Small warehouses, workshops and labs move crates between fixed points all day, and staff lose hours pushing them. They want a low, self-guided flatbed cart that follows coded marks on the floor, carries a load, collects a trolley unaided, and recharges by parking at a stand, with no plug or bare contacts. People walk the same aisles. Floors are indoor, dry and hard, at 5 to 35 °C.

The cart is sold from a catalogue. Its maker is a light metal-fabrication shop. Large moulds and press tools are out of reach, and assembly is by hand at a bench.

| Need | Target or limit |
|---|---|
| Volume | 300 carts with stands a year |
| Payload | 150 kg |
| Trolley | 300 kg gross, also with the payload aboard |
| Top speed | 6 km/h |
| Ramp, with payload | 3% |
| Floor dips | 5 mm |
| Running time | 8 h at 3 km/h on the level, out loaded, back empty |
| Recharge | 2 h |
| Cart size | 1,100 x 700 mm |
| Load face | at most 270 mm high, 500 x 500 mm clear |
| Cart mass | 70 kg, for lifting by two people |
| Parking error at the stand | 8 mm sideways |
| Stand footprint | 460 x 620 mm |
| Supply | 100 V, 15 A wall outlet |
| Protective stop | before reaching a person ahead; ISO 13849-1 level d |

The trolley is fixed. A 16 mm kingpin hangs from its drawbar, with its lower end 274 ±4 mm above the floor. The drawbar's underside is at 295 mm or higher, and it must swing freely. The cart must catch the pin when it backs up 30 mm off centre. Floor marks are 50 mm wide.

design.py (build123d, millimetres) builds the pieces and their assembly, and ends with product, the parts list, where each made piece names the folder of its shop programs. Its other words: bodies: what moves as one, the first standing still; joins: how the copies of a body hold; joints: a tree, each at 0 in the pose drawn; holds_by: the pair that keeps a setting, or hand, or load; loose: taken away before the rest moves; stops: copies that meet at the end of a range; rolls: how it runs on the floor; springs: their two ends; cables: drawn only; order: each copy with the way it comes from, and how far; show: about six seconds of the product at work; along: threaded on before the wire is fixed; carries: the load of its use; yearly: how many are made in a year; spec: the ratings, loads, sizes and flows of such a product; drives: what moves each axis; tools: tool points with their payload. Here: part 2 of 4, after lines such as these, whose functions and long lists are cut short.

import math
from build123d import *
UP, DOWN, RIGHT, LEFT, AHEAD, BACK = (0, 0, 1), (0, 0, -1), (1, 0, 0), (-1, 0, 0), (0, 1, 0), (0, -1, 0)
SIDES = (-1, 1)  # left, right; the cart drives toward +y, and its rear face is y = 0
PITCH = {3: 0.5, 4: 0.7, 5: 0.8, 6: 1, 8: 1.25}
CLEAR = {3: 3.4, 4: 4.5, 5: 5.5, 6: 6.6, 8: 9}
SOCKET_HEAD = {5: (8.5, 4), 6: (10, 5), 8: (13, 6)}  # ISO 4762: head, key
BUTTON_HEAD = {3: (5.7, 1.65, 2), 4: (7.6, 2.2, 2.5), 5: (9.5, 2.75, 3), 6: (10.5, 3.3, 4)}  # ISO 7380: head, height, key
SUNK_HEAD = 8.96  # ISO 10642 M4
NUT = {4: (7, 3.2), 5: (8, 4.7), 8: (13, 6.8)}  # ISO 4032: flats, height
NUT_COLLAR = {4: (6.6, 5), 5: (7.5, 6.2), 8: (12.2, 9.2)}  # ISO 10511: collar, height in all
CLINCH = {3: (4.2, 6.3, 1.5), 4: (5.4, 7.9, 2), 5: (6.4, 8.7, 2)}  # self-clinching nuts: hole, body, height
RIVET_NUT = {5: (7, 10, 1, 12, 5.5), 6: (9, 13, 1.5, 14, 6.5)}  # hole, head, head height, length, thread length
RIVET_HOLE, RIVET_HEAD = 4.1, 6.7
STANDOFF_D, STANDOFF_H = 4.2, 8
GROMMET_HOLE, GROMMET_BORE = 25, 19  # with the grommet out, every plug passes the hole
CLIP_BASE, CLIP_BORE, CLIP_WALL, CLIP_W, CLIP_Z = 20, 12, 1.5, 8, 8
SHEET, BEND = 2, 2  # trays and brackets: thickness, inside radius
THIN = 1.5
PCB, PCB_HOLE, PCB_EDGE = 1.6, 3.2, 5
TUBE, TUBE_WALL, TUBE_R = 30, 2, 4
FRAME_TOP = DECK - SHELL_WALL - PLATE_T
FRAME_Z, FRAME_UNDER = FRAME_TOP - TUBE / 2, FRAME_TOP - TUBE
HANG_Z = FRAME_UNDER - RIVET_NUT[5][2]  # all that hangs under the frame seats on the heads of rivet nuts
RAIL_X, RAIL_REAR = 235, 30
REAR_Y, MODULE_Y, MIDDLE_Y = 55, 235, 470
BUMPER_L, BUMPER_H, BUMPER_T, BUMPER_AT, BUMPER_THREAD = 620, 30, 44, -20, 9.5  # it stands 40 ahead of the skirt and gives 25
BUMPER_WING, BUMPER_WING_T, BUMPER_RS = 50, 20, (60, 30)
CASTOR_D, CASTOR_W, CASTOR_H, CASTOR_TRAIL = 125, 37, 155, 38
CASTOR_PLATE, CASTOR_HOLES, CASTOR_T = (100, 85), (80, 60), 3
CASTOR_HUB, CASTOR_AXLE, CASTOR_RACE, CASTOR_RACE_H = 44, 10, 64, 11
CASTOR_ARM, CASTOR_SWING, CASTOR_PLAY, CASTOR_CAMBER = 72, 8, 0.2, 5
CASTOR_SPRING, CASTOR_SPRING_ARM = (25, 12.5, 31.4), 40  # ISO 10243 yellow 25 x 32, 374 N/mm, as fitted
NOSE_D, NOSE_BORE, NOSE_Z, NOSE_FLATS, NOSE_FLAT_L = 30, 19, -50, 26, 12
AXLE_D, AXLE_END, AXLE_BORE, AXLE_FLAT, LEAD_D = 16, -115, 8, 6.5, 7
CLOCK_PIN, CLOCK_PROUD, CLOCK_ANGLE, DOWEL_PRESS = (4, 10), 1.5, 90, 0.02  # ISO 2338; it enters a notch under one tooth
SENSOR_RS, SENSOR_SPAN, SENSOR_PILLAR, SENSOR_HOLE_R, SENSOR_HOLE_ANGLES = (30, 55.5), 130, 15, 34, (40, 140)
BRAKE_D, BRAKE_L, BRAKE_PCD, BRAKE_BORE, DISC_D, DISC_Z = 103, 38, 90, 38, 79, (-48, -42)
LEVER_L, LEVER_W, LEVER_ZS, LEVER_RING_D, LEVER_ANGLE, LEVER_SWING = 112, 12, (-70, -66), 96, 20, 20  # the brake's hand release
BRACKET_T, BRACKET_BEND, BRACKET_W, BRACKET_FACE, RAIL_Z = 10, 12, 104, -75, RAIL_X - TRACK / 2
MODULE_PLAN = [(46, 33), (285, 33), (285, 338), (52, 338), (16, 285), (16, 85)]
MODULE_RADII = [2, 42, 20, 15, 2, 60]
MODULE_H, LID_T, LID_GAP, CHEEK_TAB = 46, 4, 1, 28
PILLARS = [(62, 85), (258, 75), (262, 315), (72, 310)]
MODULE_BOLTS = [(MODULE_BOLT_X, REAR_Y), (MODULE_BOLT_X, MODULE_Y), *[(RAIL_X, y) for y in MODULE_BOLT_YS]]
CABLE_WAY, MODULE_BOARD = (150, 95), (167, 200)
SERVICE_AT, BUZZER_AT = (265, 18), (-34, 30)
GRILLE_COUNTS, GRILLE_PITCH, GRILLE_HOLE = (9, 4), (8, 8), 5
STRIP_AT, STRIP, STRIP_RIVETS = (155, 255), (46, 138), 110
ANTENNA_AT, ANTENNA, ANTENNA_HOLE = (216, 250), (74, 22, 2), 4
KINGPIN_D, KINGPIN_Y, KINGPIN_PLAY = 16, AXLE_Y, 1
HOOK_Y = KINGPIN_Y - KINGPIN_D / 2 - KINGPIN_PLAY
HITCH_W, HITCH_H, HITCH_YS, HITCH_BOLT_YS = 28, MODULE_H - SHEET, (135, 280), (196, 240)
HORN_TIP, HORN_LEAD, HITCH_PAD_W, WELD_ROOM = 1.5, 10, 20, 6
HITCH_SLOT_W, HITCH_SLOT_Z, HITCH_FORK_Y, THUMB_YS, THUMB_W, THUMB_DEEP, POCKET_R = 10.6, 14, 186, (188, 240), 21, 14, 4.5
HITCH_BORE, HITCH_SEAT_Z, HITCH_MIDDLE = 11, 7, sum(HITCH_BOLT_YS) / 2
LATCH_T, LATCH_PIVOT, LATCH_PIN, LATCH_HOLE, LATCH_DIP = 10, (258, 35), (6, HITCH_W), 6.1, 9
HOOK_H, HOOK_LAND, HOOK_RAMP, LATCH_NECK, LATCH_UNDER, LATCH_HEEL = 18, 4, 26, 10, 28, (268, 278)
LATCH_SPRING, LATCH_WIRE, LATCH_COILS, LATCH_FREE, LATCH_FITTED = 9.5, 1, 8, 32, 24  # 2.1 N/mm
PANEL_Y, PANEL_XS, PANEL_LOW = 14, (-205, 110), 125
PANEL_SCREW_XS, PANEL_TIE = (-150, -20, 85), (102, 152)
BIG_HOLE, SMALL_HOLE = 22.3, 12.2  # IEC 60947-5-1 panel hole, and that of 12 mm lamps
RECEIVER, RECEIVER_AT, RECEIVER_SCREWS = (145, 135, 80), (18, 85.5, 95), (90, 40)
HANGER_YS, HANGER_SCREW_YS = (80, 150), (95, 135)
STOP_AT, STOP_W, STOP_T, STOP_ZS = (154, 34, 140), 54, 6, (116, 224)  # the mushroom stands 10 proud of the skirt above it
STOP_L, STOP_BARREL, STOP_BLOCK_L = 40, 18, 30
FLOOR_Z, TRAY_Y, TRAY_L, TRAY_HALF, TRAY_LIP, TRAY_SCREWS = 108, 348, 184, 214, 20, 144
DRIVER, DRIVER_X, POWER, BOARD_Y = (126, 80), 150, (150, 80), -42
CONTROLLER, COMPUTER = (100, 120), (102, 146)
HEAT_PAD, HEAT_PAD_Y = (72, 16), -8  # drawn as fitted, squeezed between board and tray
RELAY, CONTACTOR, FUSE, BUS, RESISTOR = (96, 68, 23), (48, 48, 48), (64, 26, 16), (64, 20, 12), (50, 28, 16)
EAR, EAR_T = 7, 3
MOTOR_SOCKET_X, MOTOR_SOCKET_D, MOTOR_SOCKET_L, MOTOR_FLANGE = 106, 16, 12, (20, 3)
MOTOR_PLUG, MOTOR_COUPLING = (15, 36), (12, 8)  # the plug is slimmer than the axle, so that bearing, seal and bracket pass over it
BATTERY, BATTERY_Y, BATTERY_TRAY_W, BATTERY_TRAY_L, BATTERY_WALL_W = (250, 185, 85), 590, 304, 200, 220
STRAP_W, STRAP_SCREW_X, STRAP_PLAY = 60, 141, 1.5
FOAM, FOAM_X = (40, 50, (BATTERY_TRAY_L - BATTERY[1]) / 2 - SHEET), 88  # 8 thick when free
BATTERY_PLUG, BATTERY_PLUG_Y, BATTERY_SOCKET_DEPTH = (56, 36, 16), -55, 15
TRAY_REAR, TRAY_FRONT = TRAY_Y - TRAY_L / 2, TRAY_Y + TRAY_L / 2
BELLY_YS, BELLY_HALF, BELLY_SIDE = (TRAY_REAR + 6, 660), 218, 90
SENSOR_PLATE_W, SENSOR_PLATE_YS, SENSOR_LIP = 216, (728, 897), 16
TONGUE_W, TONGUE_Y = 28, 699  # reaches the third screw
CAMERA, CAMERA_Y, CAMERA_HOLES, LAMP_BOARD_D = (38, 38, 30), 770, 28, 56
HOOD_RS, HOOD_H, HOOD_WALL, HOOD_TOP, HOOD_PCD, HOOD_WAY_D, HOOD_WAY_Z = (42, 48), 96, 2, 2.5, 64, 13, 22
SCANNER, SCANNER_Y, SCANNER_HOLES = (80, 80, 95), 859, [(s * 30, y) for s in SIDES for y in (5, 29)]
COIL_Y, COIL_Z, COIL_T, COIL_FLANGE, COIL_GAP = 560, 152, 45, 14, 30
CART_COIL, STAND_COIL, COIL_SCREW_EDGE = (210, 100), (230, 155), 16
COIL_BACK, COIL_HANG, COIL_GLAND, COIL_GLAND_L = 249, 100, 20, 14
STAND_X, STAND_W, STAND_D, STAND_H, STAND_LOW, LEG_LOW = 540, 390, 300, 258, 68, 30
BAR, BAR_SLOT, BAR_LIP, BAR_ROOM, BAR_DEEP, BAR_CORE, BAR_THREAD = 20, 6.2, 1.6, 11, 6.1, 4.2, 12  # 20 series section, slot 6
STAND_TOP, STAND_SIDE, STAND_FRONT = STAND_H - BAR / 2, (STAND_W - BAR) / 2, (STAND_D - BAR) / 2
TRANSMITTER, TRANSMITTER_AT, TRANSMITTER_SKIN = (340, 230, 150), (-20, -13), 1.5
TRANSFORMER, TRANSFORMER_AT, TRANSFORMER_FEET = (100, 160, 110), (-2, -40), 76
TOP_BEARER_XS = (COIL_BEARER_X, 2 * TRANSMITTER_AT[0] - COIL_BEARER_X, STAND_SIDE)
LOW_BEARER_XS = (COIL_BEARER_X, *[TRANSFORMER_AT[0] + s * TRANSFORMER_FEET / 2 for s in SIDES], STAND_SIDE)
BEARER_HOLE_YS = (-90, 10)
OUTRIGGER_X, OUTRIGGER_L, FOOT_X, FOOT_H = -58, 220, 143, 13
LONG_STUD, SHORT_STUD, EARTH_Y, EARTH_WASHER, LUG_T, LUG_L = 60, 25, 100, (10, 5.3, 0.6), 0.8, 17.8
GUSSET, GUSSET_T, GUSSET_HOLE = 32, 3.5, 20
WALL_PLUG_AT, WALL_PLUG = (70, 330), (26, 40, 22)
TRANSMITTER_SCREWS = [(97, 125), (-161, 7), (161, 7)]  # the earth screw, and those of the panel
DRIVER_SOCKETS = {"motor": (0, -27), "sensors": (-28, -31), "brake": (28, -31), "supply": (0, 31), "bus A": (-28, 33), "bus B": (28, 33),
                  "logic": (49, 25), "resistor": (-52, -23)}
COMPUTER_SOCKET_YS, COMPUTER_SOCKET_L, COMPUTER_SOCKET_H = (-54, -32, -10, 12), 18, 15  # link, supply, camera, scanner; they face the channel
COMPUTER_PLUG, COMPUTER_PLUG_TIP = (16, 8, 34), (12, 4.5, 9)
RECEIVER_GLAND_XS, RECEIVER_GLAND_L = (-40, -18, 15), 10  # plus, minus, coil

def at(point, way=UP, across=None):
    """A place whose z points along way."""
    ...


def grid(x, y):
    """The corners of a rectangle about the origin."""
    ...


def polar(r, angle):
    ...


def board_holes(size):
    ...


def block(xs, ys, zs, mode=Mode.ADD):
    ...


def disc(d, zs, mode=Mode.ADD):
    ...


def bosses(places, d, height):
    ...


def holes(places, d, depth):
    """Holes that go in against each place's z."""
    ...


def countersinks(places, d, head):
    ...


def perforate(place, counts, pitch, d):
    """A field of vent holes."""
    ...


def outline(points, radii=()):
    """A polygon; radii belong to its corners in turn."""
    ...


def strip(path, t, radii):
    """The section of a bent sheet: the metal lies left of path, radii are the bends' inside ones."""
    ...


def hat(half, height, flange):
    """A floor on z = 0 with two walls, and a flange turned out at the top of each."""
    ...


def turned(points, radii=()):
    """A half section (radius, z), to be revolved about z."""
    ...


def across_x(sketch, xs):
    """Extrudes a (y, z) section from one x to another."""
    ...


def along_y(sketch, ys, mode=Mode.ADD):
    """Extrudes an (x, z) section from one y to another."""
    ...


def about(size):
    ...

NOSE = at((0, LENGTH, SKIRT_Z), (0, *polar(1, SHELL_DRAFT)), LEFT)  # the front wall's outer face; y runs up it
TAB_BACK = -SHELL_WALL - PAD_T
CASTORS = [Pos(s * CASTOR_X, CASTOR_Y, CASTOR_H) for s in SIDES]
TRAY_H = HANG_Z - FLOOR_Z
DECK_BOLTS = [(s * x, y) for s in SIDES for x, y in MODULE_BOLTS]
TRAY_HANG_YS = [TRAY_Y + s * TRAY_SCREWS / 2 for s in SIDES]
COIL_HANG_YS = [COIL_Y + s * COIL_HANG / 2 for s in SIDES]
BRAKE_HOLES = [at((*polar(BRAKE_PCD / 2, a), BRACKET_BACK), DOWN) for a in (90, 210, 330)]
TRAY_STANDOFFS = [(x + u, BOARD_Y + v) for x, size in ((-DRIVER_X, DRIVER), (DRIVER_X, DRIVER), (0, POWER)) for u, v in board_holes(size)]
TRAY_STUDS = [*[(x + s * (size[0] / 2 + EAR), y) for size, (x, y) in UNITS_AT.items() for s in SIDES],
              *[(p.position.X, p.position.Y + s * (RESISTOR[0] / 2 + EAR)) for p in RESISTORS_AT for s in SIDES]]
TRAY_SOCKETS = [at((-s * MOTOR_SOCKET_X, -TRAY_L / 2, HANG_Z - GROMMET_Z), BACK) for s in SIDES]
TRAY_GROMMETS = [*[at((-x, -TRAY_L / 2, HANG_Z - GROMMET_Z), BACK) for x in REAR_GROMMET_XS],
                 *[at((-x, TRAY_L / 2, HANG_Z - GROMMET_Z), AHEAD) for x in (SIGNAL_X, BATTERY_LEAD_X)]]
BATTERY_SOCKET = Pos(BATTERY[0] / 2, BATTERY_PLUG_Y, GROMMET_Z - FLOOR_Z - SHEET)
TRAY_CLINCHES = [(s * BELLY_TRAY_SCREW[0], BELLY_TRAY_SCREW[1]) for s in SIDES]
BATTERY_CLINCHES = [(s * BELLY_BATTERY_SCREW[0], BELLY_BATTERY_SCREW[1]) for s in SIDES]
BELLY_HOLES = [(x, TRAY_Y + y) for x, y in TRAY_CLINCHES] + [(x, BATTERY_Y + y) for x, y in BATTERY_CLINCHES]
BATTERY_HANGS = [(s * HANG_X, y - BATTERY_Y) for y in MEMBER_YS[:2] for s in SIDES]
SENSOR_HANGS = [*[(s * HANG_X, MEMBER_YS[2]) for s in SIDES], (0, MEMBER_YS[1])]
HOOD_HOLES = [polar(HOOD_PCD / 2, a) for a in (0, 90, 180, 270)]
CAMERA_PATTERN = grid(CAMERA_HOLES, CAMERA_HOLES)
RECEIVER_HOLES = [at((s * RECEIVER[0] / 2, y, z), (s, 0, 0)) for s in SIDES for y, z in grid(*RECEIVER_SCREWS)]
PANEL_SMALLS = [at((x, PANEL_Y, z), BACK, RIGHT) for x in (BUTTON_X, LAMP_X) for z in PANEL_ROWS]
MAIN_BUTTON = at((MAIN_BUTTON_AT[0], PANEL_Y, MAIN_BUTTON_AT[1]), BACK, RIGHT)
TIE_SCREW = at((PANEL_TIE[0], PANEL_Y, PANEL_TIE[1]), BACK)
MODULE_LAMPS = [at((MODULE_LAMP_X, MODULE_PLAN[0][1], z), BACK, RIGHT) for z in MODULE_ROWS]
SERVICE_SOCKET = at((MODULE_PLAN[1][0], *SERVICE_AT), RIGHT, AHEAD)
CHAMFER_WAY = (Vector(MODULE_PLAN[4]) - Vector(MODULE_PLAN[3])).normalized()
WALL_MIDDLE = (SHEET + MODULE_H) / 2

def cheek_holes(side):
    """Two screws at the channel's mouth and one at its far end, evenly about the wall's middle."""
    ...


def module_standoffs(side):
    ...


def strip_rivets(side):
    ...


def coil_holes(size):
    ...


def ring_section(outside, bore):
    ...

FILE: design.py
def make_brake():
    armature = DISC_Z[0] - 6
    with BuildPart() as brake:
        disc(BRAKE_D, (BRACKET_FACE, armature - 0.2))  # coil and springs
        disc(BRAKE_D - 1, (armature, DISC_Z[0]))
        disc(BRAKE_D, (DISC_Z[1], BRACKET_FACE + BRAKE_L))  # friction flange
        sleeves = [p * Pos(0, 0, -BRACKET_T) for p in BRAKE_HOLES]
        bosses([p * Pos(0, 0, -BRAKE_L) for p in sleeves], 9, BRAKE_L)
        disc(BRAKE_BORE, (BRACKET_FACE, 0), Mode.SUBTRACT)
        holes(sleeves, 5, 12)
        for s, angle in zip(SIDES, (LEVER_ANGLE, LEVER_ANGLE + LEVER_SWING)):  # the lever's stops
            with Locations(Rot(0, 0, angle) * Pos(BRAKE_D / 2, s * (LEVER_W / 2 + 3), sum(LEVER_ZS) / 2)):
                Box(8, 6, 10)
        extrude(Plane.XY.offset(LEVER_ZS[0] - 0.1) * ring_section(BRAKE_D + 0.4, LEVER_RING_D - 0.2), amount=LEVER_ZS[1] - LEVER_ZS[0] + 0.2, mode=Mode.SUBTRACT)
    return brake.part


def make_brake_lever():
    """Its cam ring draws the armature off the disc, and latches at both ends."""
    with BuildPart() as lever:
        with BuildSketch(Plane.XY.offset(LEVER_ZS[0])):
            Circle(BRAKE_D / 2)
            with PolarLocations(LEVER_L / 2, 1, start_angle=LEVER_ANGLE):
                SlotOverall(LEVER_L, LEVER_W)
            Circle(LEVER_RING_D / 2, mode=Mode.SUBTRACT)
        extrude(amount=LEVER_ZS[1] - LEVER_ZS[0])
    return lever.part


def make_brake_disc():
    with BuildPart() as rotor:
        disc(DISC_D, DISC_Z)
        disc(BRAKE_BORE - 2, (DISC_Z[0] - 1, DISC_Z[1] + 2))
        with BuildSketch():
            Circle(NOSE_D / 2 + 0.05)
            Rectangle(2 * NOSE_D, NOSE_FLATS + 0.1, mode=Mode.INTERSECT)
        extrude(amount=BRACKET_FACE, mode=Mode.SUBTRACT)
    return rotor.part


# Swivel castor

CASTOR_CROWN, CASTOR_DROP = -CASTOR_T - CASTOR_RACE_H, CASTOR_D / 2 - CASTOR_H
CASTOR_HUB_AT = at((0, -CASTOR_TRAIL, CASTOR_DROP), RIGHT, AHEAD)
CASTOR_PIVOT_Y, CASTOR_SPRING_Z = CASTOR_ARM - CASTOR_TRAIL, CASTOR_DROP + CASTOR_SPRING_ARM
CASTOR_PIVOT_AT, CASTOR_SPRING_AT = at((0, CASTOR_PIVOT_Y, CASTOR_DROP), RIGHT, AHEAD), at((0, CASTOR_PIVOT_Y, CASTOR_SPRING_Z), AHEAD)
CASTOR_SEAT_ZS = [CASTOR_SPRING_Z + z for z in about(CASTOR_SPRING[0] + 4)]
ARM_HALF = CASTOR_HUB / 2 + CASTOR_T
FORK_HALF = ARM_HALF + CASTOR_PLAY + CASTOR_T


def make_castor_plate():
    with BuildPart() as plate:
        with BuildSketch():
            RectangleRounded(*CASTOR_PLATE, 7.5)
            with Locations(*grid(*CASTOR_HOLES)):
                Circle(CLEAR[8] / 2, mode=Mode.SUBTRACT)
        extrude(amount=-CASTOR_T)
        under = CASTOR_CROWN - CASTOR_T - 0.2  # upper ball race, king pin and its riveted head
        revolve(turned([(0, -CASTOR_T), (23, -CASTOR_T), (29, -8), (6, -8), (6, under), (9, under), (6, under - 3), (0, under - 3)]), Axis.Z)
    return plate.part


def make_castor_fork():
    half, seat = FORK_HALF, CASTOR_PIVOT_Y + CASTOR_SPRING[2]
    with BuildPart() as fork:
        along_y(strip([(half, -CASTOR_H), (half, CASTOR_CROWN), (-half, CASTOR_CROWN), (-half, -CASTOR_H)], CASTOR_T, 4.5), about(2 * CASTOR_D))
        rear, front, low = -CASTOR_TRAIL - 16, seat + CASTOR_T, CASTOR_DROP - 13
        side = outline([(rear, low), (CASTOR_PIVOT_Y + 10, low), (front, CASTOR_SEAT_ZS[0]), (front, CASTOR_SEAT_ZS[1]),
                        (CASTOR_RACE / 2, CASTOR_CROWN), (-CASTOR_RACE / 2, CASTOR_CROWN)], [12, 12])
        extrude(Plane.YZ * side, amount=CASTOR_D, both=True, mode=Mode.INTERSECT)
        revolve(turned([(0, CASTOR_CROWN), (CASTOR_RACE / 2, CASTOR_CROWN), (29.5, -8.1), (0, -8.1)]), Axis.Z)  # lower ball race
        disc(12.2, (0, 2 * CASTOR_CROWN), Mode.SUBTRACT)
        block((-half, half), (seat, front), CASTOR_SEAT_ZS)  # the spring's seat and its peg
        bosses([at((0, seat, CASTOR_SPRING_Z), BACK)], CASTOR_SPRING[1] - 1, 4)
        bosses([CASTOR_PIVOT_AT * Pos(0, 0, -half)], CASTOR_AXLE, 2 * half)
        for s in SIDES:  # pivot bolt's head and nut
            with BuildSketch(Plane(CASTOR_PIVOT_AT).offset(s * half)):
                RegularPolygon(8, 6, major_radius=False)
            extrude(amount=s * 4.5)
        with BuildSketch(Plane(CASTOR_PIVOT_AT)):  # the axle's ends run in these slots, which end the travel
            short = math.degrees(CASTOR_PLAY / CASTOR_ARM)
            with BuildLine(mode=Mode.PRIVATE) as way:
                CenterArc((0, 0), CASTOR_ARM, 180 - short, 2 * short - CASTOR_SWING)
            SlotArc(way.wire(), CASTOR_AXLE + 2 * CASTOR_PLAY)
        extrude(amount=half, both=True, mode=Mode.SUBTRACT)
    return fork.part


def make_castor_arm():
    with BuildPart() as arm:
        rear, front, low, high = -CASTOR_TRAIL - 11, CASTOR_PIVOT_Y + 10, CASTOR_DROP - 11, CASTOR_DROP + 11
        across_x(outline([(rear, high), (rear, low), (front, low), (front, high), *[(CASTOR_PIVOT_Y, z) for z in CASTOR_SEAT_ZS], (CASTOR_PIVOT_Y - 10, CASTOR_SEAT_ZS[1])],
                         [10, 10, 10]), (-ARM_HALF, ARM_HALF))
        block(about(CASTOR_HUB), about(2 * CASTOR_D), (-CASTOR_H, 0), Mode.SUBTRACT)
        block(about(CASTOR_HUB), (CASTOR_PIVOT_Y - 2 * CASTOR_T, CASTOR_PIVOT_Y), CASTOR_SEAT_ZS)  # the spring's seat and its peg
        bosses([CASTOR_SPRING_AT], CASTOR_SPRING[1] - 1, 4)
        bosses([CASTOR_HUB_AT * Pos(0, 0, -FORK_HALF)], CASTOR_AXLE, 2 * FORK_HALF)
        holes([CASTOR_PIVOT_AT * Pos(0, 0, ARM_HALF)], CASTOR_AXLE + CASTOR_PLAY, 2 * ARM_HALF)
    return arm.part


def make_spring(outside, bore, length):
    with BuildPart() as spring:
        extrude(ring_section(outside, bore), amount=length)
    return spring.part


def make_castor_wheel():
    """The tread is crowned, so that it swivels on a small patch."""
    edge = CASTOR_D / 2 - CASTOR_CAMBER
    half = [(CASTOR_AXLE / 2 + 0.1, CASTOR_HUB / 2 - 0.2), (11, CASTOR_HUB / 2 - 0.2), (11, 7.5), (41, 7.5), (41, 17.4), (47.5, 17.4), (47.5, CASTOR_W / 2), (edge, CASTOR_W / 2)]
    with BuildPart() as wheel:
        with BuildSketch(Plane.XZ):
            with BuildLine():
                Polyline(*half[::-1], *[(r, -z) for r, z in half])
                ThreePointArc((edge, -CASTOR_W / 2), (CASTOR_D / 2, 0), (edge, CASTOR_W / 2))
            make_face()
        revolve(axis=Axis.Z)
    return wheel.part


# Trays and brackets under the deck

def make_electronics_tray():
    """It hangs with its open side down; the belly cover is screwed to the lip of its rear wall."""
    half = TRAY_L / 2
    with BuildPart() as tray:
        across_x(strip([(-half - TRAY_LIP, TRAY_H - SHEET), (-half, TRAY_H - SHEET), (-half, 0), (half, 0), (half, TRAY_H - 1)], SHEET, BEND), (-TRAY_HALF, TRAY_HALF))
        block(about(2 * RAIL_X + TUBE), about(TRAY_L - 2 * (SHEET + BEND + 1)), (0, SHEET))
        holes([(*p, SHEET) for p in grid(2 * RAIL_X, TRAY_SCREWS)], CLEAR[5], SHEET)
        holes([(*p, SHEET) for p in TRAY_STANDOFFS], STANDOFF_D, SHEET)
        holes([(*p, SHEET) for p in TRAY_STUDS], 4, SHEET)
        holes([(*p, TRAY_H) for p in TRAY_CLINCHES], CLINCH[5][0], SHEET)
        holes(TRAY_GROMMETS, GROMMET_HOLE, SHEET)
        holes(TRAY_SOCKETS, MOTOR_SOCKET_D + 0.2, SHEET)
    return tray.part


def make_battery_tray():
    """The sensors' leads pass beside its walls, so that it comes down with the battery alone."""
    with BuildPart() as tray:
        across_x(hat(BATTERY_TRAY_L / 2, TRAY_H, BATTERY_Y - MIDDLE_Y + TUBE / 2), about(BATTERY_WALL_W))
        block(about(BATTERY_TRAY_W), about(BATTERY[1]), (0, SHEET))
        block(about(TONGUE_W + 6), (TONGUE_Y - 3 - BATTERY_Y, BATTERY_TRAY_L), (TRAY_H - SHEET, TRAY_H), Mode.SUBTRACT)  # passes the sensor plate's tongue
        holes([(*p, TRAY_H) for p in BATTERY_HANGS], CLEAR[5], SHEET)
        holes([(s * STRAP_SCREW_X, 0, SHEET) for s in SIDES], 5, SHEET)
        holes([(*p, SHEET) for p in BATTERY_CLINCHES], CLINCH[5][0], SHEET)
    return tray.part


def make_battery_strap():
    half, top, foot = BATTERY[0] / 2 + STRAP_PLAY, BATTERY[2] + FOAM[2], BATTERY_TRAY_W / 2
    with BuildPart() as strap:
        along_y(strip([(-foot, 0), (-half, 0), (-half, top), (half, top), (half, 0), (foot, 0)], SHEET, BEND), about(STRAP_W))
        holes([(s * STRAP_SCREW_X, 0, SHEET) for s in SIDES], CLEAR[5], SHEET)
    return strap.part


def make_belly_cover():
    with BuildPart() as cover:
        along_y(strip([(-BELLY_HALF, BELLY_SIDE), (-BELLY_HALF, 0), (BELLY_HALF, 0), (BELLY_HALF, BELLY_SIDE)], THIN, THIN), BELLY_YS)
        block(about(2 * TRAY_HALF), (TRAY_REAR - TRAY_LIP, BELLY_YS[0]), (0, THIN))
        holes([(*p, THIN) for p in BELLY_HOLES], CLEAR[5], THIN)
    return cover.part


def make_rear_panel():
    with BuildPart() as panel:
        across_x(strip([(REAR_Y + TUBE / 2, HANG_Z), (PANEL_Y, HANG_Z), (PANEL_Y, PANEL_LOW)], SHEET, BEND), PANEL_XS)
        holes([(x, REAR_Y, HANG_Z) for x in PANEL_SCREW_XS], CLEAR[5], SHEET)
        holes([MAIN_BUTTON], BIG_HOLE, SHEET)
        holes(PANEL_SMALLS, SMALL_HOLE, SHEET)
        holes([TIE_SCREW], CLEAR[4], SHEET)
    return panel.part


def make_receiver_hanger():
    """About the receiver's middle. A leg lies on each of its sides; the right one also steadies the rear panel."""
    x0, y0, z0 = RECEIVER_AT
    half, top, low = RECEIVER[0] / 2 + SHEET, HANG_Z - z0, -RECEIVER_SCREWS[1] / 2 - 12
    web, rear, shoulder = [y - y0 for y in HANGER_YS], PANEL_Y + SHEET - y0, PANEL_TIE[1] - z0 + 12
    with BuildPart() as hanger:
        along_y(strip([(half, low), (half, top), (-half, top), (-half, low)], SHEET, BEND), web)
        for s in SIDES:
            block((s * half, s * (half - SHEET)), (rear + SHEET + BEND + 2, web[0]), (low, shoulder))
        ear = strip([(half - SHEET, web[0]), (half - SHEET, rear), (PANEL_XS[1] - x0, rear)], SHEET, BEND)
        extrude(Plane.XY.offset(shoulder) * ear, amount=24, dir=DOWN)
        holes([(-x0, y - y0, top) for y in HANGER_SCREW_YS], CLEAR[5], SHEET)
        holes([p * Pos(0, 0, SHEET) for p in RECEIVER_HOLES], CLEAR[4], SHEET)
        holes([Pos(-x0, -y0, -z0) * TIE_SCREW * Pos(0, 0, -SHEET)], CLINCH[4][0], SHEET)
    return hanger.part


def make_stop_bracket():
    """A plate welded on the rear member or the bumper beam, about the button's place."""
    with BuildPart() as bracket:
        with BuildSketch():
            with Locations((0, sum(STOP_ZS) / 2 - STOP_AT[2])):
                RectangleRounded(STOP_W, STOP_ZS[1] - STOP_ZS[0], 6)
            Circle(BIG_HOLE / 2, mode=Mode.SUBTRACT)
        extrude(amount=-STOP_T)
    return bracket.part


def make_coil_bracket():
    """About the middle of the coil's back: x along the cart, y up, z outward."""
    top, half = HANG_Z - COIL_Z, CART_COIL[0] / 2 + COIL_FLANGE + 2
    with BuildPart() as bracket:
        across_x(strip([(-CART_COIL[1] / 2, -SHEET), (top - SHEET, -SHEET), (top - SHEET, RAIL_X - TUBE / 2 - COIL_BACK)], SHEET, BEND), about(COIL_HANG + 60))
        block((-half, half), (-CART_COIL[1] / 2, top - 8), (-SHEET, 0))
        holes([(*p, 0) for p in coil_holes(CART_COIL)], CLINCH[4][0], SHEET)
        with BuildSketch(Plane.XZ.offset(-top)), Locations(*[(y - COIL_Y, RAIL_X - COIL_BACK) for y in COIL_HANG_YS]):
            SlotCenterToCenter(30, CLEAR[5])  # sets the coil 15 either way
        extrude(amount=SHEET, mode=Mode.SUBTRACT)
    return bracket.part

def make_sensor_plate():
    """About the camera's axis, its upper face on z = 0."""
    half = SENSOR_PLATE_W / 2
    with BuildPart() as plate:
        along_y(strip([(half, -SENSOR_LIP), (half, 0), (-half, 0), (-half, -SENSOR_LIP)], SHEET, BEND), [y - CAMERA_Y for y in SENSOR_PLATE_YS])
        block(about(TONGUE_W), (TONGUE_Y - CAMERA_Y, 0), (-SHEET, 0))
        holes([(x, y - CAMERA_Y) for x, y in SENSOR_HANGS], CLEAR[5], SHEET)
        holes(CAMERA_PATTERN, CLEAR[3], SHEET)
        holes([(x, y + SCANNER_Y - CAMERA_Y) for x, y in SCANNER_HOLES], CLEAR[4], SHEET)
        holes(HOOD_HOLES, CLINCH[3][0], SHEET)
    return plate.part


HOOD_WAY = at((-HOOD_RS[0] - 7, 0, HOOD_WAY_Z), LEFT)


def hood_moulding():
    with BuildPart() as hood:
        revolve(turned([(0, 0), (HOOD_RS[0], 0), (HOOD_RS[1], HOOD_H), (HOOD_RS[1] - HOOD_WALL, HOOD_H), (HOOD_RS[0] - HOOD_WALL, HOOD_TOP), (0, HOOD_TOP)],
                       [0, 4, 0, 0, 2]), Axis.Z)
        with BuildSketch():
            RectangleRounded(CAMERA[0] + 1, CAMERA[1] + 1, 3)
        extrude(amount=HOOD_TOP, mode=Mode.SUBTRACT)
        holes([(*p, HOOD_TOP) for p in HOOD_HOLES], CLEAR[3], HOOD_TOP)
    return hood.part


def make_camera_hood():
    with BuildPart() as hood:
        add(hood_moulding())
        holes([HOOD_WAY], HOOD_WAY_D, 12)  # the leads leave to the left
    return hood.part


# Modules and hitch: z = 0 is the modules' underside, x = 0 the cart's middle

def module_outline(inset=0):
    with BuildSketch() as plan:
        add(outline(MODULE_PLAN, MODULE_RADII))
        if inset:
            offset(amount=-inset)
    return plan.sketch


def module_floor():
    with BuildPart() as floor:
        extrude(module_outline(), amount=SHEET, dir=UP)
        holes([(*p, SHEET) for p in MODULE_BOLTS], CLEAR[6], SHEET)
        holes([(*p, SHEET) for p in PILLARS], 4, SHEET)
        holes([(*CABLE_WAY, SHEET)], GROMMET_HOLE, SHEET)
    return floor.part


def make_right_floor():
    with BuildPart() as floor:
        add(module_floor())
        holes([(*p, SHEET) for p in module_standoffs(1)], STANDOFF_D, SHEET)
    return floor.part


def make_left_floor():
    with BuildPart() as floor:
        mirror(module_floor(), Plane.YZ)
        holes([(*p, SHEET) for p in module_standoffs(-1)], STANDOFF_D, SHEET)
    return floor.part


def module_wall():
    path = [Vector(MODULE_PLAN[0]) + Vector(1.5, 0), *MODULE_PLAN[1:4], Vector(MODULE_PLAN[4]) - CHAMFER_WAY]
    with BuildPart() as wall:
        extrude(Plane.XY.offset(SHEET) * strip(path, THIN, [r - THIN for r in MODULE_RADII[1:4]]), amount=MODULE_H - SHEET, dir=UP)
        holes(cheek_holes(1), CLEAR[4], THIN)
    return wall.part


def make_right_wall():
    with BuildPart() as wall:
        add(module_wall())
        holes([SERVICE_SOCKET], SMALL_HOLE, THIN)
    return wall.part


GRILLE = at((-MODULE_PLAN[1][0], MODULE_BOARD[1] + BUZZER_AT[1], WALL_MIDDLE), LEFT, AHEAD)


def make_left_wall():
    with BuildPart() as wall:
        mirror(module_wall(), Plane.YZ)
        holes(MODULE_LAMPS, SMALL_HOLE, THIN)
        perforate(GRILLE, GRILLE_COUNTS, GRILLE_PITCH, GRILLE_HOLE)  # lets the buzzer be heard
    return wall.part


def cheek_path():
    """The channel's face, with a tab at each end that laps inside the module's wall."""
    mouth, far, throat = [Vector(MODULE_PLAN[k]) for k in (0, 4, 5)]
    far += Vector(0, THIN / CHAMFER_WAY.X)
    mouth += (throat - mouth) * (THIN / (throat.Y - mouth.Y))
    return [far - CHAMFER_WAY * CHEEK_TAB, far, throat, mouth, mouth + Vector(CHEEK_TAB, 0)]


def make_channel_cheek():
    with BuildPart() as cheek:
        extrude(Plane.XY.offset(SHEET) * strip(cheek_path(), THIN, [THIN, MODULE_RADII[5] - THIN, THIN]), amount=MODULE_H - SHEET, dir=UP)
        holes([p * Pos(0, 0, -THIN) for p in cheek_holes(1)], CLINCH[4][0], THIN)
    return cheek.part


def make_right_lid():
    path = cheek_path()
    with BuildPart() as lid:
        with BuildSketch(Plane.XY.offset(MODULE_H)):
            add(module_outline(THIN + LID_GAP))
            for root, tip in ((path[1], path[0]), (path[3], path[4])):  # room for the cheek's tabs
                with Locations(Location(root, (tip - root).get_signed_angle(Vector(RIGHT)))):
                    Rectangle(2 * (CHEEK_TAB + LID_GAP), 2 * (THIN + LID_GAP), mode=Mode.SUBTRACT)
        extrude(amount=LID_T, dir=DOWN)
        holes([(*p, MODULE_H) for p in PILLARS], CLEAR[4], LID_T)
        countersinks([(*p, MODULE_H) for p in PILLARS], CLEAR[4], SUNK_HEAD)
        holes([(*p, MODULE_H) for p in strip_rivets(1)], RIVET_HOLE, LID_T)
        holes([(*ANTENNA_AT, MODULE_H)], ANTENNA_HOLE, LID_T)
    return lid.part


def make_left_lid():
    with BuildPart() as lid:
        mirror(make_right_lid(), Plane.YZ)
    return lid.part


def make_lid_strip():
    places = [(0, s * STRIP_RIVETS / 2, SHEET) for s in SIDES]
    with BuildPart() as plate:
        with BuildSketch():
            RectangleRounded(*STRIP, 2)
        extrude(amount=SHEET)
        holes(places, RIVET_HOLE, SHEET)
        countersinks(places, RIVET_HOLE, RIVET_HEAD)
    return plate.part


def make_channel_floor():
    with BuildPart() as floor:
        with BuildSketch():
            with Locations((0, MODULE_PLAN[0][1] + 2)):
                Rectangle(2 * MODULE_PLAN[0][0] - 8, HITCH_YS[1] - MODULE_PLAN[0][1], align=(Align.CENTER, Align.MIN))
            add(module_outline(-0.5), mode=Mode.SUBTRACT)
            mirror(module_outline(-0.5), Plane.YZ, mode=Mode.SUBTRACT)
        extrude(amount=SHEET, dir=UP)
        holes([(0, y, SHEET) for y in HITCH_BOLT_YS], CLEAR[6], SHEET)
    return floor.part


def hitch_outline():
    """Two horns lead the kingpin from the channel into its seat."""
    half, seat = HITCH_W / 2, (KINGPIN_D + KINGPIN_PLAY) / 2
    side = [(half, HITCH_YS[1]), (half, HITCH_YS[0]), (half - HORN_TIP, HITCH_YS[0]), (seat, HITCH_YS[0] + HORN_LEAD), (seat, KINGPIN_Y)]
    with BuildSketch() as plan:
        add(outline([(-x, y) for x, y in side] + side[::-1], [5, *[0] * 8, 5]))
        with Locations((0, KINGPIN_Y)):
            Circle(seat, mode=Mode.SUBTRACT)
    return plan.sketch


def hitch_pocket(width, ys):
    with BuildSketch() as pocket, Locations((0, sum(ys) / 2)):
        RectangleRounded(width, ys[1] - ys[0], POCKET_R)
    return pocket.sketch


LATCH_PIN_HOLE = at((HITCH_W / 2, *LATCH_PIVOT), RIGHT)


def make_hitch():
    """Stops the kingpin over the drive axle, and carries the latch in its slot."""
    with BuildPart() as hitch:
        extrude(hitch_outline(), amount=HITCH_H, dir=UP)
        block(about(HITCH_SLOT_W), HITCH_YS, (HITCH_SLOT_Z, HITCH_H), Mode.SUBTRACT)
        extrude(hitch_pocket(HITCH_SLOT_W, (HITCH_YS[0], HITCH_FORK_Y)), amount=HITCH_SLOT_Z, dir=UP, mode=Mode.SUBTRACT)
        extrude(Plane.XY.offset(HITCH_H) * hitch_pocket(THUMB_W, THUMB_YS), amount=THUMB_DEEP, dir=DOWN, mode=Mode.SUBTRACT)  # a thumb presses the latch down here
        holes([(0, y, HITCH_H) for y in HITCH_BOLT_YS], CLEAR[6], HITCH_H)
        holes([(0, y, HITCH_H) for y in (*HITCH_BOLT_YS, HITCH_MIDDLE)], HITCH_BORE, HITCH_H - HITCH_SEAT_Z)  # the bolts' heads and the spring
        holes([LATCH_PIN_HOLE], LATCH_PIN[0] - DOWEL_PRESS, HITCH_W)
    return hitch.part


def make_hitch_latch():
    """The kingpin presses the ramp down, and the hook springs up behind it. It pulls level with the pivot or below, which keeps the hook up."""
    (pivot_y, pivot_z), dip = LATCH_PIVOT, math.radians(LATCH_DIP)
    hook, neck = HOOK_Y, KINGPIN_Y + KINGPIN_D / 2 + 2 * KINGPIN_PLAY
    nose, throat = hook - HOOK_LAND - HOOK_RAMP, HITCH_H - HOOK_H
    sole = [(y, pivot_z * (1 - 1 / math.cos(dip)) + (pivot_y - y) * math.tan(dip)) for y in (nose, neck + LATCH_NECK)]  # dipped, it lies on the channel's floor
    corners = [(*sole[0], 1), (*sole[1], 2), (neck + LATCH_NECK, LATCH_UNDER, 2), (pivot_y - 12, LATCH_UNDER, 5), *[(y, HITCH_SLOT_Z, 1) for y in LATCH_HEEL],
               (LATCH_HEEL[1], HITCH_H, 16), (neck, HITCH_H, 2), (neck, throat, 1.5), (hook, throat, 1.5), (hook, HITCH_H, 0.5), (hook - HOOK_LAND, HITCH_H, 3), (nose, throat - 1, 1)]
    with BuildPart() as latch:
        across_x(outline([p[:2] for p in corners], [p[2] for p in corners]), about(LATCH_T))
        block(about(LATCH_T), [HITCH_MIDDLE + y for y in about(HITCH_BORE)], (0, HITCH_SEAT_Z + LATCH_FITTED), Mode.SUBTRACT)  # the spring's seat
        holes([LATCH_PIN_HOLE], LATCH_HOLE, HITCH_W)
    return latch.part


def make_latch_spring():
    return make_spring(LATCH_SPRING, LATCH_SPRING - 2 * LATCH_WIRE, LATCH_FITTED)


# Boards, bare

def board(size):
    with BuildPart() as pcb:
        with BuildSketch():
            RectangleRounded(*size, 3)
        extrude(amount=PCB)
        holes([(*p, PCB) for p in board_holes(size)], PCB_HOLE, PCB)
    return pcb.part


def make_driver_board():
    with BuildPart() as pcb:
        add(board(DRIVER))
        holes([(s * 10.87, DRIVER_SOCKETS["motor"][1] - 3.18, PCB) for s in SIDES], 3, PCB)  # pegs of the Mega-Fit 76829 header
    return pcb.part


def make_power_board():
    return board(POWER)


def make_controller_board():
    return board(CONTROLLER)


def make_lamp_board():
    with BuildPart() as pcb:
        extrude(ring_section(LAMP_BOARD_D, 16), amount=PCB)
        holes([(*p, PCB) for p in CAMERA_PATTERN], PCB_HOLE, PCB)
    return pcb.part


def make_heat_pad():
    with BuildPart() as pad:
        block(*map(about, HEAT_PAD), (SHEET, STANDOFF_H))
    return pad.part


# Stand: each bar runs along z from 0

def bar_outline():
    """The slotted section's corners, with their radii."""
    half, lip, room, floor = BAR / 2, BAR / 2 - BAR_LIP, BAR_ROOM / 2, BAR / 2 - BAR_DEEP
    flank = [(half, BAR_SLOT / 2, 0), (lip, BAR_SLOT / 2, 0), (lip, room, 0), (room + 1.1, room, 0), (floor, floor - 1.1, 0)]
    side = [(x, -y, r) for x, y, r in flank] + flank[::-1] + [(half, half, 1.5)]
    return [(x * c - y * s, x * s + y * c, r) for c, s in ((1, 0), (0, 1), (-1, 0), (0, -1)) for x, y, r in side]


def bar(length, cross, ends, feet=()):
    """cross: where screws pass through it along y. ends: which ends are tapped M5. feet: where a foot's stud passes along x."""
    with BuildPart() as piece:
        extrude(outline([p[:2] for p in bar_outline()], [p[2] for p in bar_outline()]), amount=length, dir=UP)
        disc(BAR_CORE, (0, length), Mode.SUBTRACT)
        for place, d, depth in bar_holes(length, cross, ends, feet):
            holes([place], d, depth)
    return piece.part


def bar_holes(length, cross, ends, feet=()):
    return [*[(at((0, BAR / 2, z), AHEAD), CLEAR[5], BAR) for z in cross], *[(at((BAR / 2, 0, z), RIGHT), CLEAR[5], BAR) for z in feet],
            *[(at((0, 0, length * end), UP if end else DOWN), 5, BAR_THREAD) for end in ends]]


TOP_RAIL = (STAND_W, [x + STAND_W / 2 for x in (*TOP_BEARER_XS, OUTRIGGER_X)], ())
LOW_RAIL = (STAND_W - BAR, [x + STAND_W / 2 - BAR for x in (*LOW_BEARER_XS, OUTRIGGER_X)], (0,), [FOOT_X + STAND_W / 2 - BAR])
BEARER = (STAND_D - 2 * BAR, [y + STAND_D / 2 - BAR for y in BEARER_HOLE_YS], (0, 1))
LONG_LEG = (STAND_H - BAR - LEG_LOW, [STAND_LOW - LEG_LOW], (0,))
SHORT_LEG = (STAND_TOP - STAND_LOW - BAR, [], ())
OUTRIGGER_RAIL = (OUTRIGGER_L, [], (0, 1))
OUTRIGGER_LEG = (STAND_H - LEG_LOW, [STAND_LOW - LEG_LOW, STAND_TOP - LEG_LOW], (0,))


def make_top_rail():
    return bar(*TOP_RAIL)


def make_low_rail():
    return bar(*LOW_RAIL)


def make_bearer():
    return bar(*BEARER)


def make_long_leg():
    return bar(*LONG_LEG)


def make_short_leg():
    return bar(*SHORT_LEG)


def make_outrigger_rail():
    return bar(*OUTRIGGER_RAIL)


def make_outrigger_leg():
    return bar(*OUTRIGGER_LEG)


COIL_PLATE_HOLES = [(s * COIL_HANG, z - COIL_Z) for z in (STAND_LOW, STAND_TOP) for s in SIDES]


def make_coil_plate():
    with BuildPart() as plate:
        with BuildSketch(), Locations((0, (STAND_LOW + STAND_TOP) / 2 - COIL_Z)):
            RectangleRounded(BEARER[0], STAND_TOP - STAND_LOW + BAR, 3)
        extrude(amount=-SHEET)
        holes(COIL_PLATE_HOLES, CLEAR[5], SHEET)
        holes(coil_holes(STAND_COIL), CLINCH[4][0], SHEET)
        holes([(0, 0)], COIL_GLAND + 4, SHEET)
    return plate.part


# Bought units

def make_transmitter():
    (w, d, h), skin = TRANSMITTER, TRANSMITTER_SKIN
    with BuildPart() as case:
        block(about(w - 2 * skin), about(d), (0, h - skin))
        perforate(at((-75, -d / 2, 66), BACK, RIGHT), (9, 14), (7.5, 8.2), 5)
        bosses([at((x, -d / 2, z), BACK) for x, z in TRANSMITTER_SCREWS], 7, 2)
        far = at((0, d / 2, h / 2), AHEAD, LEFT)  # fan, vents and mains switch
        for r in range(14, 62, 9):
            extrude(Plane(far * Pos(90, 0)) * ring_section(2 * r + 6, 2 * r - 6), amount=-2, mode=Mode.SUBTRACT)
        bosses([far * Pos(90 + x, y) for x, y in grid(105, 105)], 8, 2)  # the fan guard's screws
        for y in (-35, 35):
            perforate(far * Pos(-25, y), (6, 5), (8, 8), 5)
        with Locations(far * Pos(-130, 5)):
            Box(22, 32, 10)
        holes([at((x - TRANSMITTER_AT[0], y - TRANSMITTER_AT[1], 0), DOWN) for x in TOP_BEARER_XS[:2] for y in BEARER_HOLE_YS], 5, 12)
    return case.part


def make_transmitter_cover():
    (w, d, h), skin = TRANSMITTER, TRANSMITTER_SKIN
    with BuildPart() as cover:
        block(about(w), about(d), (0, h))
        fillet(cover.edges().filter_by(Axis.Y).group_by(Axis.Z)[-1], 3)
        block(about(w - 2 * skin), about(d), (0, h - skin), Mode.SUBTRACT)
        bosses([at((s * w / 2, y, 10), (s, 0, 0)) for s in SIDES for y in (-100, 0, 100)] + [(x, s * (d / 2 - 8), h) for s in SIDES for x in (-140, 0, 140)], 6, 1.5)  # screw heads
    return cover.part


def make_mains_plug():
    with BuildPart() as plug:
        revolve(turned([(0, 0), (24, 0), (24, 8), (20, 8), (20, 30), (13, 36), (13, 46), (8, 52), (0, 52)]), Axis.Z)
    return plug.part


def make_gland():
    with BuildPart() as gland:
        with BuildSketch():
            RegularPolygon(12, 6, major_radius=False)
        extrude(amount=5)
        revolve(turned([(0, 0), (11, 0), (11, 24), (0, 24)], [0, 0, 6]), Axis.Z)
    return gland.part


CART_COIL_GLAND, STAND_COIL_GLAND = at((-CART_COIL[0] / 2, -10, COIL_T / 2), LEFT), at((0, 0, 0), DOWN)


def make_coil(size, gland):
    """A coil's case: it lies on its back, with a flange at each end."""
    with BuildPart() as coil:
        block(*map(about, size), (0, COIL_T))
        fillet(coil.edges().filter_by(Axis.X).group_by(Axis.Z)[-1], 3)
        block(about(size[0] + 2 * COIL_FLANGE), about(size[1]), (0, SHEET))
        holes([(*p, SHEET) for p in coil_holes(size)], CLEAR[4], SHEET)
        bosses([gland], COIL_GLAND, COIL_GLAND_L)
        bosses([at((x, -size[1] / 2, z), BACK) for x in about(size[0] - 16) for z in (12, COIL_T - 10)], 5.5, 1)  # the cover's screws
    return coil.part


def make_transformer():
    w, d, h = TRANSFORMER
    with BuildPart() as transformer:
        block(about(w), about(d), (0, 18))
        block(about(w - 8), about(d - 8), (0, h))
        fillet(transformer.edges().filter_by(Axis.Y).group_by(Axis.Z)[-1], 4)
        holes([at((*p, 0), DOWN) for p in TRANSFORMER_HOLES], 5, 12)
    return transformer.part


TRANSFORMER_HOLES = [(x - TRANSFORMER_AT[0], y - TRANSFORMER_AT[1]) for x in LOW_BEARER_XS[1:3] for y in BEARER_HOLE_YS]


CORD_GRIPS, CORD_GRIP_L = [at((-28, y, 7), LEFT) for y in (-50, 20)], 14  # 200 V out, 100 V in


def make_terminal_cover():
    with BuildPart() as cover:
        block((-28, 46), (-62, 30), (0, 6))
        for x in (-28, 28):
            block((x, x + 18), (-20, 30), (0, 10))
        bosses([p * Pos(0, 0, -4) for p in CORD_GRIPS], 13, CORD_GRIP_L + 4)
    return cover.part


def make_receiver():
    w, d, h = RECEIVER
    with BuildPart() as receiver:
        Box(w, d, h)
        fillet(receiver.edges().filter_by(Axis.Y), 2)
        perforate(at((-42, -d / 2, 17), BACK, RIGHT), (8, 6), (4.6, 4.6), 3.4)
        block((w / 2 - 7, w / 2 - 4), (-d / 2, 2 - d / 2), (-22, -8), Mode.SUBTRACT)  # slot at the edge of the case
        holes(RECEIVER_HOLES, 4, 8)
        bosses([at((x, d / 2, 0), AHEAD) for x in RECEIVER_GLAND_XS], 16, RECEIVER_GLAND_L)
        block((40, 48), (d / 2 - 6, d / 2), (-22, -18), Mode.SUBTRACT)  # USB port that sets the charge
    return receiver.part


def make_battery():
    w, d, h = BATTERY
    with BuildPart() as battery:
        block(about(w), about(d), (0, h))
        fillet(battery.edges().filter_by(Axis.Y) + battery.edges().filter_by(Axis.Z), 4)
        add(BATTERY_SOCKET * make_battery_plug(0.04), mode=Mode.SUBTRACT)
    return battery.part


def make_battery_plug(less=0):
    """less: by how much its socket is the narrower, so that it grips."""
    length, w, h = BATTERY_PLUG[0], BATTERY_PLUG[1] - less, BATTERY_PLUG[2] - less
    with BuildPart() as plug:
        across_x(outline([(-w / 2, -h / 2), (w / 2, -h / 2), (w / 2, h / 2), (-w / 2, h / 2)], [1, 7, 7, 1]), (-BATTERY_SOCKET_DEPTH, length))  # round on one side: the key
    return plug.part


def make_wall_plug():
    w, length, h = WALL_PLUG
    with BuildPart() as plug:
        block(about(w), (0, length), (0, h))
        fillet(plug.edges().filter_by(Axis.Y), 6)
        for s in SIDES:  # NEMA 5-15 blades and earth pin
            block((s * 5.6, s * 7.1), (length, length + 16), (4, 10.3))
        bosses([at((0, length, h - 3.5), AHEAD)], 4.8, 21)
    return plug.part


def make_unit(size):
    """A relay, contactor, fuse holder or bus bar: a case with two ears, and terminals on its top."""
    w, deep, h = size
    with BuildPart() as unit:
        block(about(w), about(deep), (0, h))
        fillet(unit.edges().filter_by(Axis.Z), 3)
        with BuildSketch():
            SlotCenterToCenter(w + 2 * EAR, 12)
        extrude(amount=EAR_T)
        holes([(s * (w / 2 + EAR), 0, EAR_T) for s in SIDES], CLEAR[4], EAR_T)
        bosses([(*p, h) for p in TERMINALS[size]], STUD_DS[size], STUD_DS[size])
    return unit.part


TERMINALS = {RELAY: [(x, y) for y in (-26, 26) for x in (30, 10, -10, -30)], CONTACTOR: [(13, 0), (-13, 0), (0, 17)], FUSE: [(18, 0), (-18, 0)], BUS: [(x, 0) for x in (24, 8, -8, -24)],
             RESISTOR: [(-18, 6), (-18, -6)]}
STUD_DS = {RELAY: 5, CONTACTOR: 8, FUSE: 8, BUS: 8, RESISTOR: 4}


COMPUTER_SOCKETS = [at((-COMPUTER[0] / 2, y, (PCB + COMPUTER_SOCKET_H) / 2), LEFT, AHEAD) for y in COMPUTER_SOCKET_YS]


def make_computer():
    with BuildPart() as computer:
        add(board(COMPUTER))
        block((-35, 35), (-25, 55), (PCB, 6))
        with Locations((0, 15, 6)), GridLocations(7.5, 0, 10, 1):  # heat sink
            Box(2.5, 80, 14, align=(Align.CENTER, Align.CENTER, Align.MIN))
        for y in COMPUTER_SOCKET_YS:
            block((-COMPUTER[0] / 2, COMPUTER_SOCKET_L - COMPUTER[0] / 2), (y - 8, y + 8), (PCB, COMPUTER_SOCKET_H))
        with Locations(*COMPUTER_SOCKETS):
            Box(*[size - 0.04 for size in COMPUTER_PLUG_TIP[:2]], 2 * COMPUTER_PLUG_TIP[2], mode=Mode.SUBTRACT)
    return computer.part


def make_computer_plug():
    with BuildPart() as plug:
        with BuildSketch():
            RectangleRounded(*COMPUTER_PLUG[:2], 2)
        extrude(amount=COMPUTER_PLUG[2])
        block(*map(about, COMPUTER_PLUG_TIP[:2]), (-COMPUTER_PLUG_TIP[2], 0))
    return plug.part


def make_motor_socket():
    with BuildPart() as socket:
        disc(MOTOR_SOCKET_D, (-MOTOR_SOCKET_L, 0))
        disc(MOTOR_FLANGE[0], (0, MOTOR_FLANGE[1]))
        disc(MOTOR_COUPLING[0], (0, MOTOR_FLANGE[1] + MOTOR_COUPLING[1]))
    return socket.part


def make_motor_plug():
    r, length = MOTOR_PLUG[0] / 2, MOTOR_PLUG[1]
    with BuildPart() as plug:
        revolve(turned([(0, 0), (r, 0), (r, length - 12), (LEAD_D / 2 + 1, length), (0, length)]), Axis.Z)
        disc(MOTOR_COUPLING[0], (0, MOTOR_COUPLING[1] + 2), Mode.SUBTRACT)
    return plug.part


def make_camera():
    w, d, h = CAMERA
    with BuildPart() as camera:
        block(about(w), about(d), (0, h))
        fillet(camera.edges().filter_by(Axis.Z), 3)
        disc(14, (h, h + 16))  # lens, M12 x 0.5 mount
        disc(9, (h + 15, h + 16), Mode.SUBTRACT)
        holes([at((*p, 0), DOWN) for p in CAMERA_PATTERN] + [(*p, h) for p in CAMERA_PATTERN], 3, 7)
    return camera.part


def make_scanner():
    w, d, h = SCANNER
    with BuildPart() as scanner:
        block(about(w), about(d), (0, h / 2))
        fillet(scanner.edges().filter_by(Axis.Z), 5)
        revolve(turned([(0, h / 2), (37, h / 2), (31, h - 12), (33, h - 12), (33, h), (0, h)], [0, 0, 0, 0, 3]), Axis.Z)
        holes([at((*p, 0), DOWN) for p in SCANNER_HOLES], 4, 8)
    return scanner.part


def make_bumper():
    """It wraps round both front corners."""
    half = BUMPER_L / 2
    side = [(half, BUMPER_T), (half, -BUMPER_WING), (half - BUMPER_WING_T, -BUMPER_WING), (half - BUMPER_WING_T, 0)]
    radii = [BUMPER_RS[0], 10, 0, BUMPER_RS[1]]
    with BuildPart() as bumper:
        along_y(outline([(-x, z) for x, z in side] + side[::-1], radii + radii[::-1]), about(BUMPER_H))
        holes([at((s * RAIL_X, 0, 0), DOWN) for s in SIDES], 5, BUMPER_THREAD)
    return bumper.part


def make_antenna():
    with BuildPart() as antenna:
        with BuildSketch():
            RectangleRounded(*ANTENNA[:2], 3)
        extrude(amount=ANTENNA[2])
    return antenna.part


def make_panel_part(thread, bezel, depth, square=False):
    """A lamp, button or socket: the bezel lies on the panel at z = 0, the threaded barrel goes through it."""
    with BuildPart() as part:
        with BuildSketch():
            RectangleRounded(bezel, bezel, 2) if square else Circle(bezel / 2)
        extrude(amount=4)
        chamfer(part.edges().group_by(Axis.Z)[-1], 1)
        disc(thread - 3, (4, 5))
        disc(thread, (-depth, 0))
    return part.part


def make_stop_button():
    with BuildPart() as button:
        revolve(turned([(0, -STOP_BARREL), (11, -STOP_BARREL), (11, 0), (15, 0), (15, 14), (11, 16), (11, STOP_L - 15), (20, STOP_L - 13), (20, STOP_L - 2), (0, STOP_L)],
                       [0] * 8 + [5]), Axis.Z)
    return button.part


def make_stop_contacts():
    with BuildPart() as contacts:
        disc(30, (0, STOP_BARREL))
        block(about(22), about(30), (STOP_BARREL, STOP_BLOCK_L))
        disc(22, (0, STOP_BARREL - 2), Mode.SUBTRACT)
    return contacts.part


def make_foot(stud):
    with BuildPart() as foot:
        revolve(turned([(0, 0), (12.5, 0), (12.5, 4), (5, 8), (0, 8)]), Axis.Z)
        with BuildSketch():
            RegularPolygon(5, 6, major_radius=False)
        extrude(amount=FOOT_H)
        disc(5, (FOOT_H, FOOT_H + stud))
    return foot.part


GUSSET_HOLES = [at((GUSSET_HOLE, 0, GUSSET_T), UP, RIGHT), at((GUSSET_T, 0, GUSSET_HOLE), RIGHT, UP)]


def make_gusset():
    with BuildPart() as gusset:
        along_y(outline([(0, 0), (GUSSET, 0), (GUSSET, GUSSET_T), (GUSSET_T, GUSSET), (0, GUSSET)]), about(BAR - 2))
        block((GUSSET_T, GUSSET), about(BAR - 7), (GUSSET_T, GUSSET), Mode.SUBTRACT)
        holes(GUSSET_HOLES, CLEAR[5], GUSSET_T)
    return gusset.part


# Standard parts

def screw_shank(m, length):
    revolve(turned([(0, 0), (m / 2, 0), (m / 2, 0.6 * PITCH[m] - length), (m / 2 - 0.6 * PITCH[m], -length), (0, -length)]), Axis.Z)


def hex_socket(key, top, depth):
    corners = [polar(key / math.sqrt(3), a) for a in range(0, 360, 60)]
    extrude(Plane.XY.offset(top) * outline(corners), amount=depth, dir=DOWN, mode=Mode.SUBTRACT)


def make_socket_screw(m, length):
    head, key = SOCKET_HEAD[m]
    with BuildPart() as screw:
        disc(head, (0, m))
        screw_shank(m, length)
        hex_socket(key, m, m / 2)
    return screw.part


def make_button_screw(m, length, flange=0):
    head, high, key = BUTTON_HEAD[m]
    with BuildPart() as screw:
        if flange:
            disc(flange, (0, 1))
        revolve(turned([(0, 0), (head / 2, 0), (head / 2, 0.15 * high), (0.42 * head, 0.5 * high), (0.62 * key, high), (0, high)]), Axis.Z)
        screw_shank(m, length)
        hex_socket(key, high, 0.6 * high)
    return screw.part


def make_sunk_screw(length):
    with BuildPart() as screw:
        revolve(turned([(0, 0), (SUNK_HEAD / 2, 0), (0, -SUNK_HEAD / 2)]), Axis.Z)
        screw_shank(4, length)
        hex_socket(2.5, 0, 1.5)
    return screw.part


def make_dowel(d, length):
    with BuildPart() as pin:
        disc(d, (0, length))
        chamfer(pin.edges().filter_by(GeomType.CIRCLE), d / 10)
    return pin.part


def make_nut(m, flats, height):
    """A nut, or a pillar that is tapped right through."""
    with BuildPart() as nut:
        with BuildSketch():
            RegularPolygon(flats / 2, 6, major_radius=False)
            Circle(m / 2, mode=Mode.SUBTRACT)
        extrude(amount=height)
    return nut.part


def make_lock_nut(m):
    with BuildPart() as nut:
        add(make_nut(m, *NUT[m]))
        extrude(ring_section(NUT_COLLAR[m][0], m), amount=NUT_COLLAR[m][1])
    return nut.part


def make_ring_terminal():
    with BuildPart() as lug:
        extrude(ring_section(9.5, 5.3), amount=LUG_T)
        block(about(4), (-LUG_L / 2, -4), (0, LUG_T))
        bosses([at((0, -7, 2.5), BACK)], 5, LUG_L - 7)
    return lug.part


def make_cable_clip():
    """Sticks on at z = 0; the cables run along y, and are pressed in through its slit."""
    with BuildPart() as clip:
        block(about(CLIP_BASE), about(CLIP_BASE), (0, CLIP_WALL))
        along_y(Pos(0, CLIP_Z) * ring_section(CLIP_BORE + 2 * CLIP_WALL, CLIP_BORE), about(CLIP_W))
        block(about(3), about(CLIP_W), (CLIP_BORE, 2 * CLIP_BORE), Mode.SUBTRACT)
    return clip.part


def make_sensor_pillar():
    with BuildPart() as pillar:
        with BuildSketch():
            RegularPolygon(2.75, 6, major_radius=False)
        extrude(amount=SENSOR_PILLAR)
        screw_shank(3, 6)
        holes([(0, 0, SENSOR_PILLAR)], 3, 7)
    return pillar.part


def make_clinch_nut(m):
    hole, body, high = CLINCH[m]
    with BuildPart() as nut:
        disc(body, (0, high))
        disc(hole, (-0.9, 0))
        disc(m, (-0.9, high), Mode.SUBTRACT)
    return nut.part


def make_standoff():
    with BuildPart() as standoff:
        extrude(ring_section(STANDOFF_D, 3), amount=STANDOFF_H)
    return standoff.part

def make_stud(m, length):
    with BuildPart() as stud:
        disc(m, (0, length))
        chamfer(stud.edges().sort_by(Axis.Z)[-1], 0.6 * PITCH[m])
    return stud.part


def make_rivet_nut(m):
    hole, head, high, length, thread = RIVET_NUT[m]
    with BuildPart() as nut:
        disc(head, (0, high))
        disc(hole, (-length, 0))
        disc(m, (-length, high), Mode.SUBTRACT)
        disc(m + 0.3, (thread - length, high), Mode.SUBTRACT)
    return nut.part


def make_rivet(grip):
    r, sink = RIVET_HOLE / 2, (RIVET_HEAD - RIVET_HOLE) / 2
    with BuildPart() as rivet:
        revolve(turned([(0, 0), (RIVET_HEAD / 2, 0), (r, -sink), (r, -grip), (2.9, -grip), (2.9, -grip - 1.5), (r, -grip - 4), (0, -grip - 4)]), Axis.Z)
    return rivet.part


def make_hammer_nut():
    with BuildPart() as nut:
        across_x(outline([(-5, 0), (-5, -2.1), (-4, -3.1), (4, -3.1), (5, -2.1), (5, 0), (2.9, 0), (2.9, 1.3), (-2.9, 1.3), (-2.9, 0)]), about(5.8))
        disc(5, (-3.1, 1.3), Mode.SUBTRACT)
    return nut.part


def make_grommet():
    r, hole = GROMMET_BORE / 2, GROMMET_HOLE / 2
    with BuildPart() as grommet:
        revolve(turned([(r, 2), (hole + 2.5, 2), (hole + 2.5, 0), (hole, 0), (hole, -SHEET), (hole + 2.5, -SHEET), (hole + 2.5, -SHEET - 2), (r, -SHEET - 2)],
                       [0.8, 0.8, 0, 0, 0, 0, 0.8, 0.8]), Axis.Z)
    return grommet.part

# Where the copies stand

def on(places, inner):
    """Each inner place (or point) within each outer one."""
    return [p * (q if isinstance(q, Location) else Pos(*q)) for p in places for q in inner]


def lifted(places, by):
    return [p * Pos(0, 0, by) for p in places]


def behind(places, by):
    """The same places on the far face of a sheet, looking the other way."""
    return [p * Pos(0, 0, -by) * Rot(180, 0, 0) for p in places]


def under_frame(points):
    return [at((*p, FRAME_UNDER), DOWN) for p in points]


HANGS = {"Tray screw": [(s * RAIL_X, y) for s in SIDES for y in TRAY_HANG_YS], "Battery tray screw": [(x, BATTERY_Y + y) for x, y in BATTERY_HANGS],
         "Panel screw": [(x, REAR_Y) for x in PANEL_SCREW_XS],
         "Hanger screw": [(0, y) for y in HANGER_SCREW_YS], "Coil bracket screw": [(RAIL_X, y) for y in COIL_HANG_YS],
         "Sensor plate screw": SENSOR_HANGS}
HANG_NUTS = under_frame([p for points in HANGS.values() for p in points])
HUNG = {name: lifted(under_frame(points), FRAME_UNDER - HANG_Z + SHEET) for name, points in HANGS.items()}
DECK_NUTS = [Pos(*p, FRAME_TOP) for p in DECK_BOLTS]
TABS = [NOSE * Pos(-s * RAIL_X, 0, TAB_BACK) for s in SIDES]
CASTOR_SCREWS = on(CASTORS, [at((*p, -CASTOR_T), DOWN) for p in grid(*CASTOR_HOLES)])
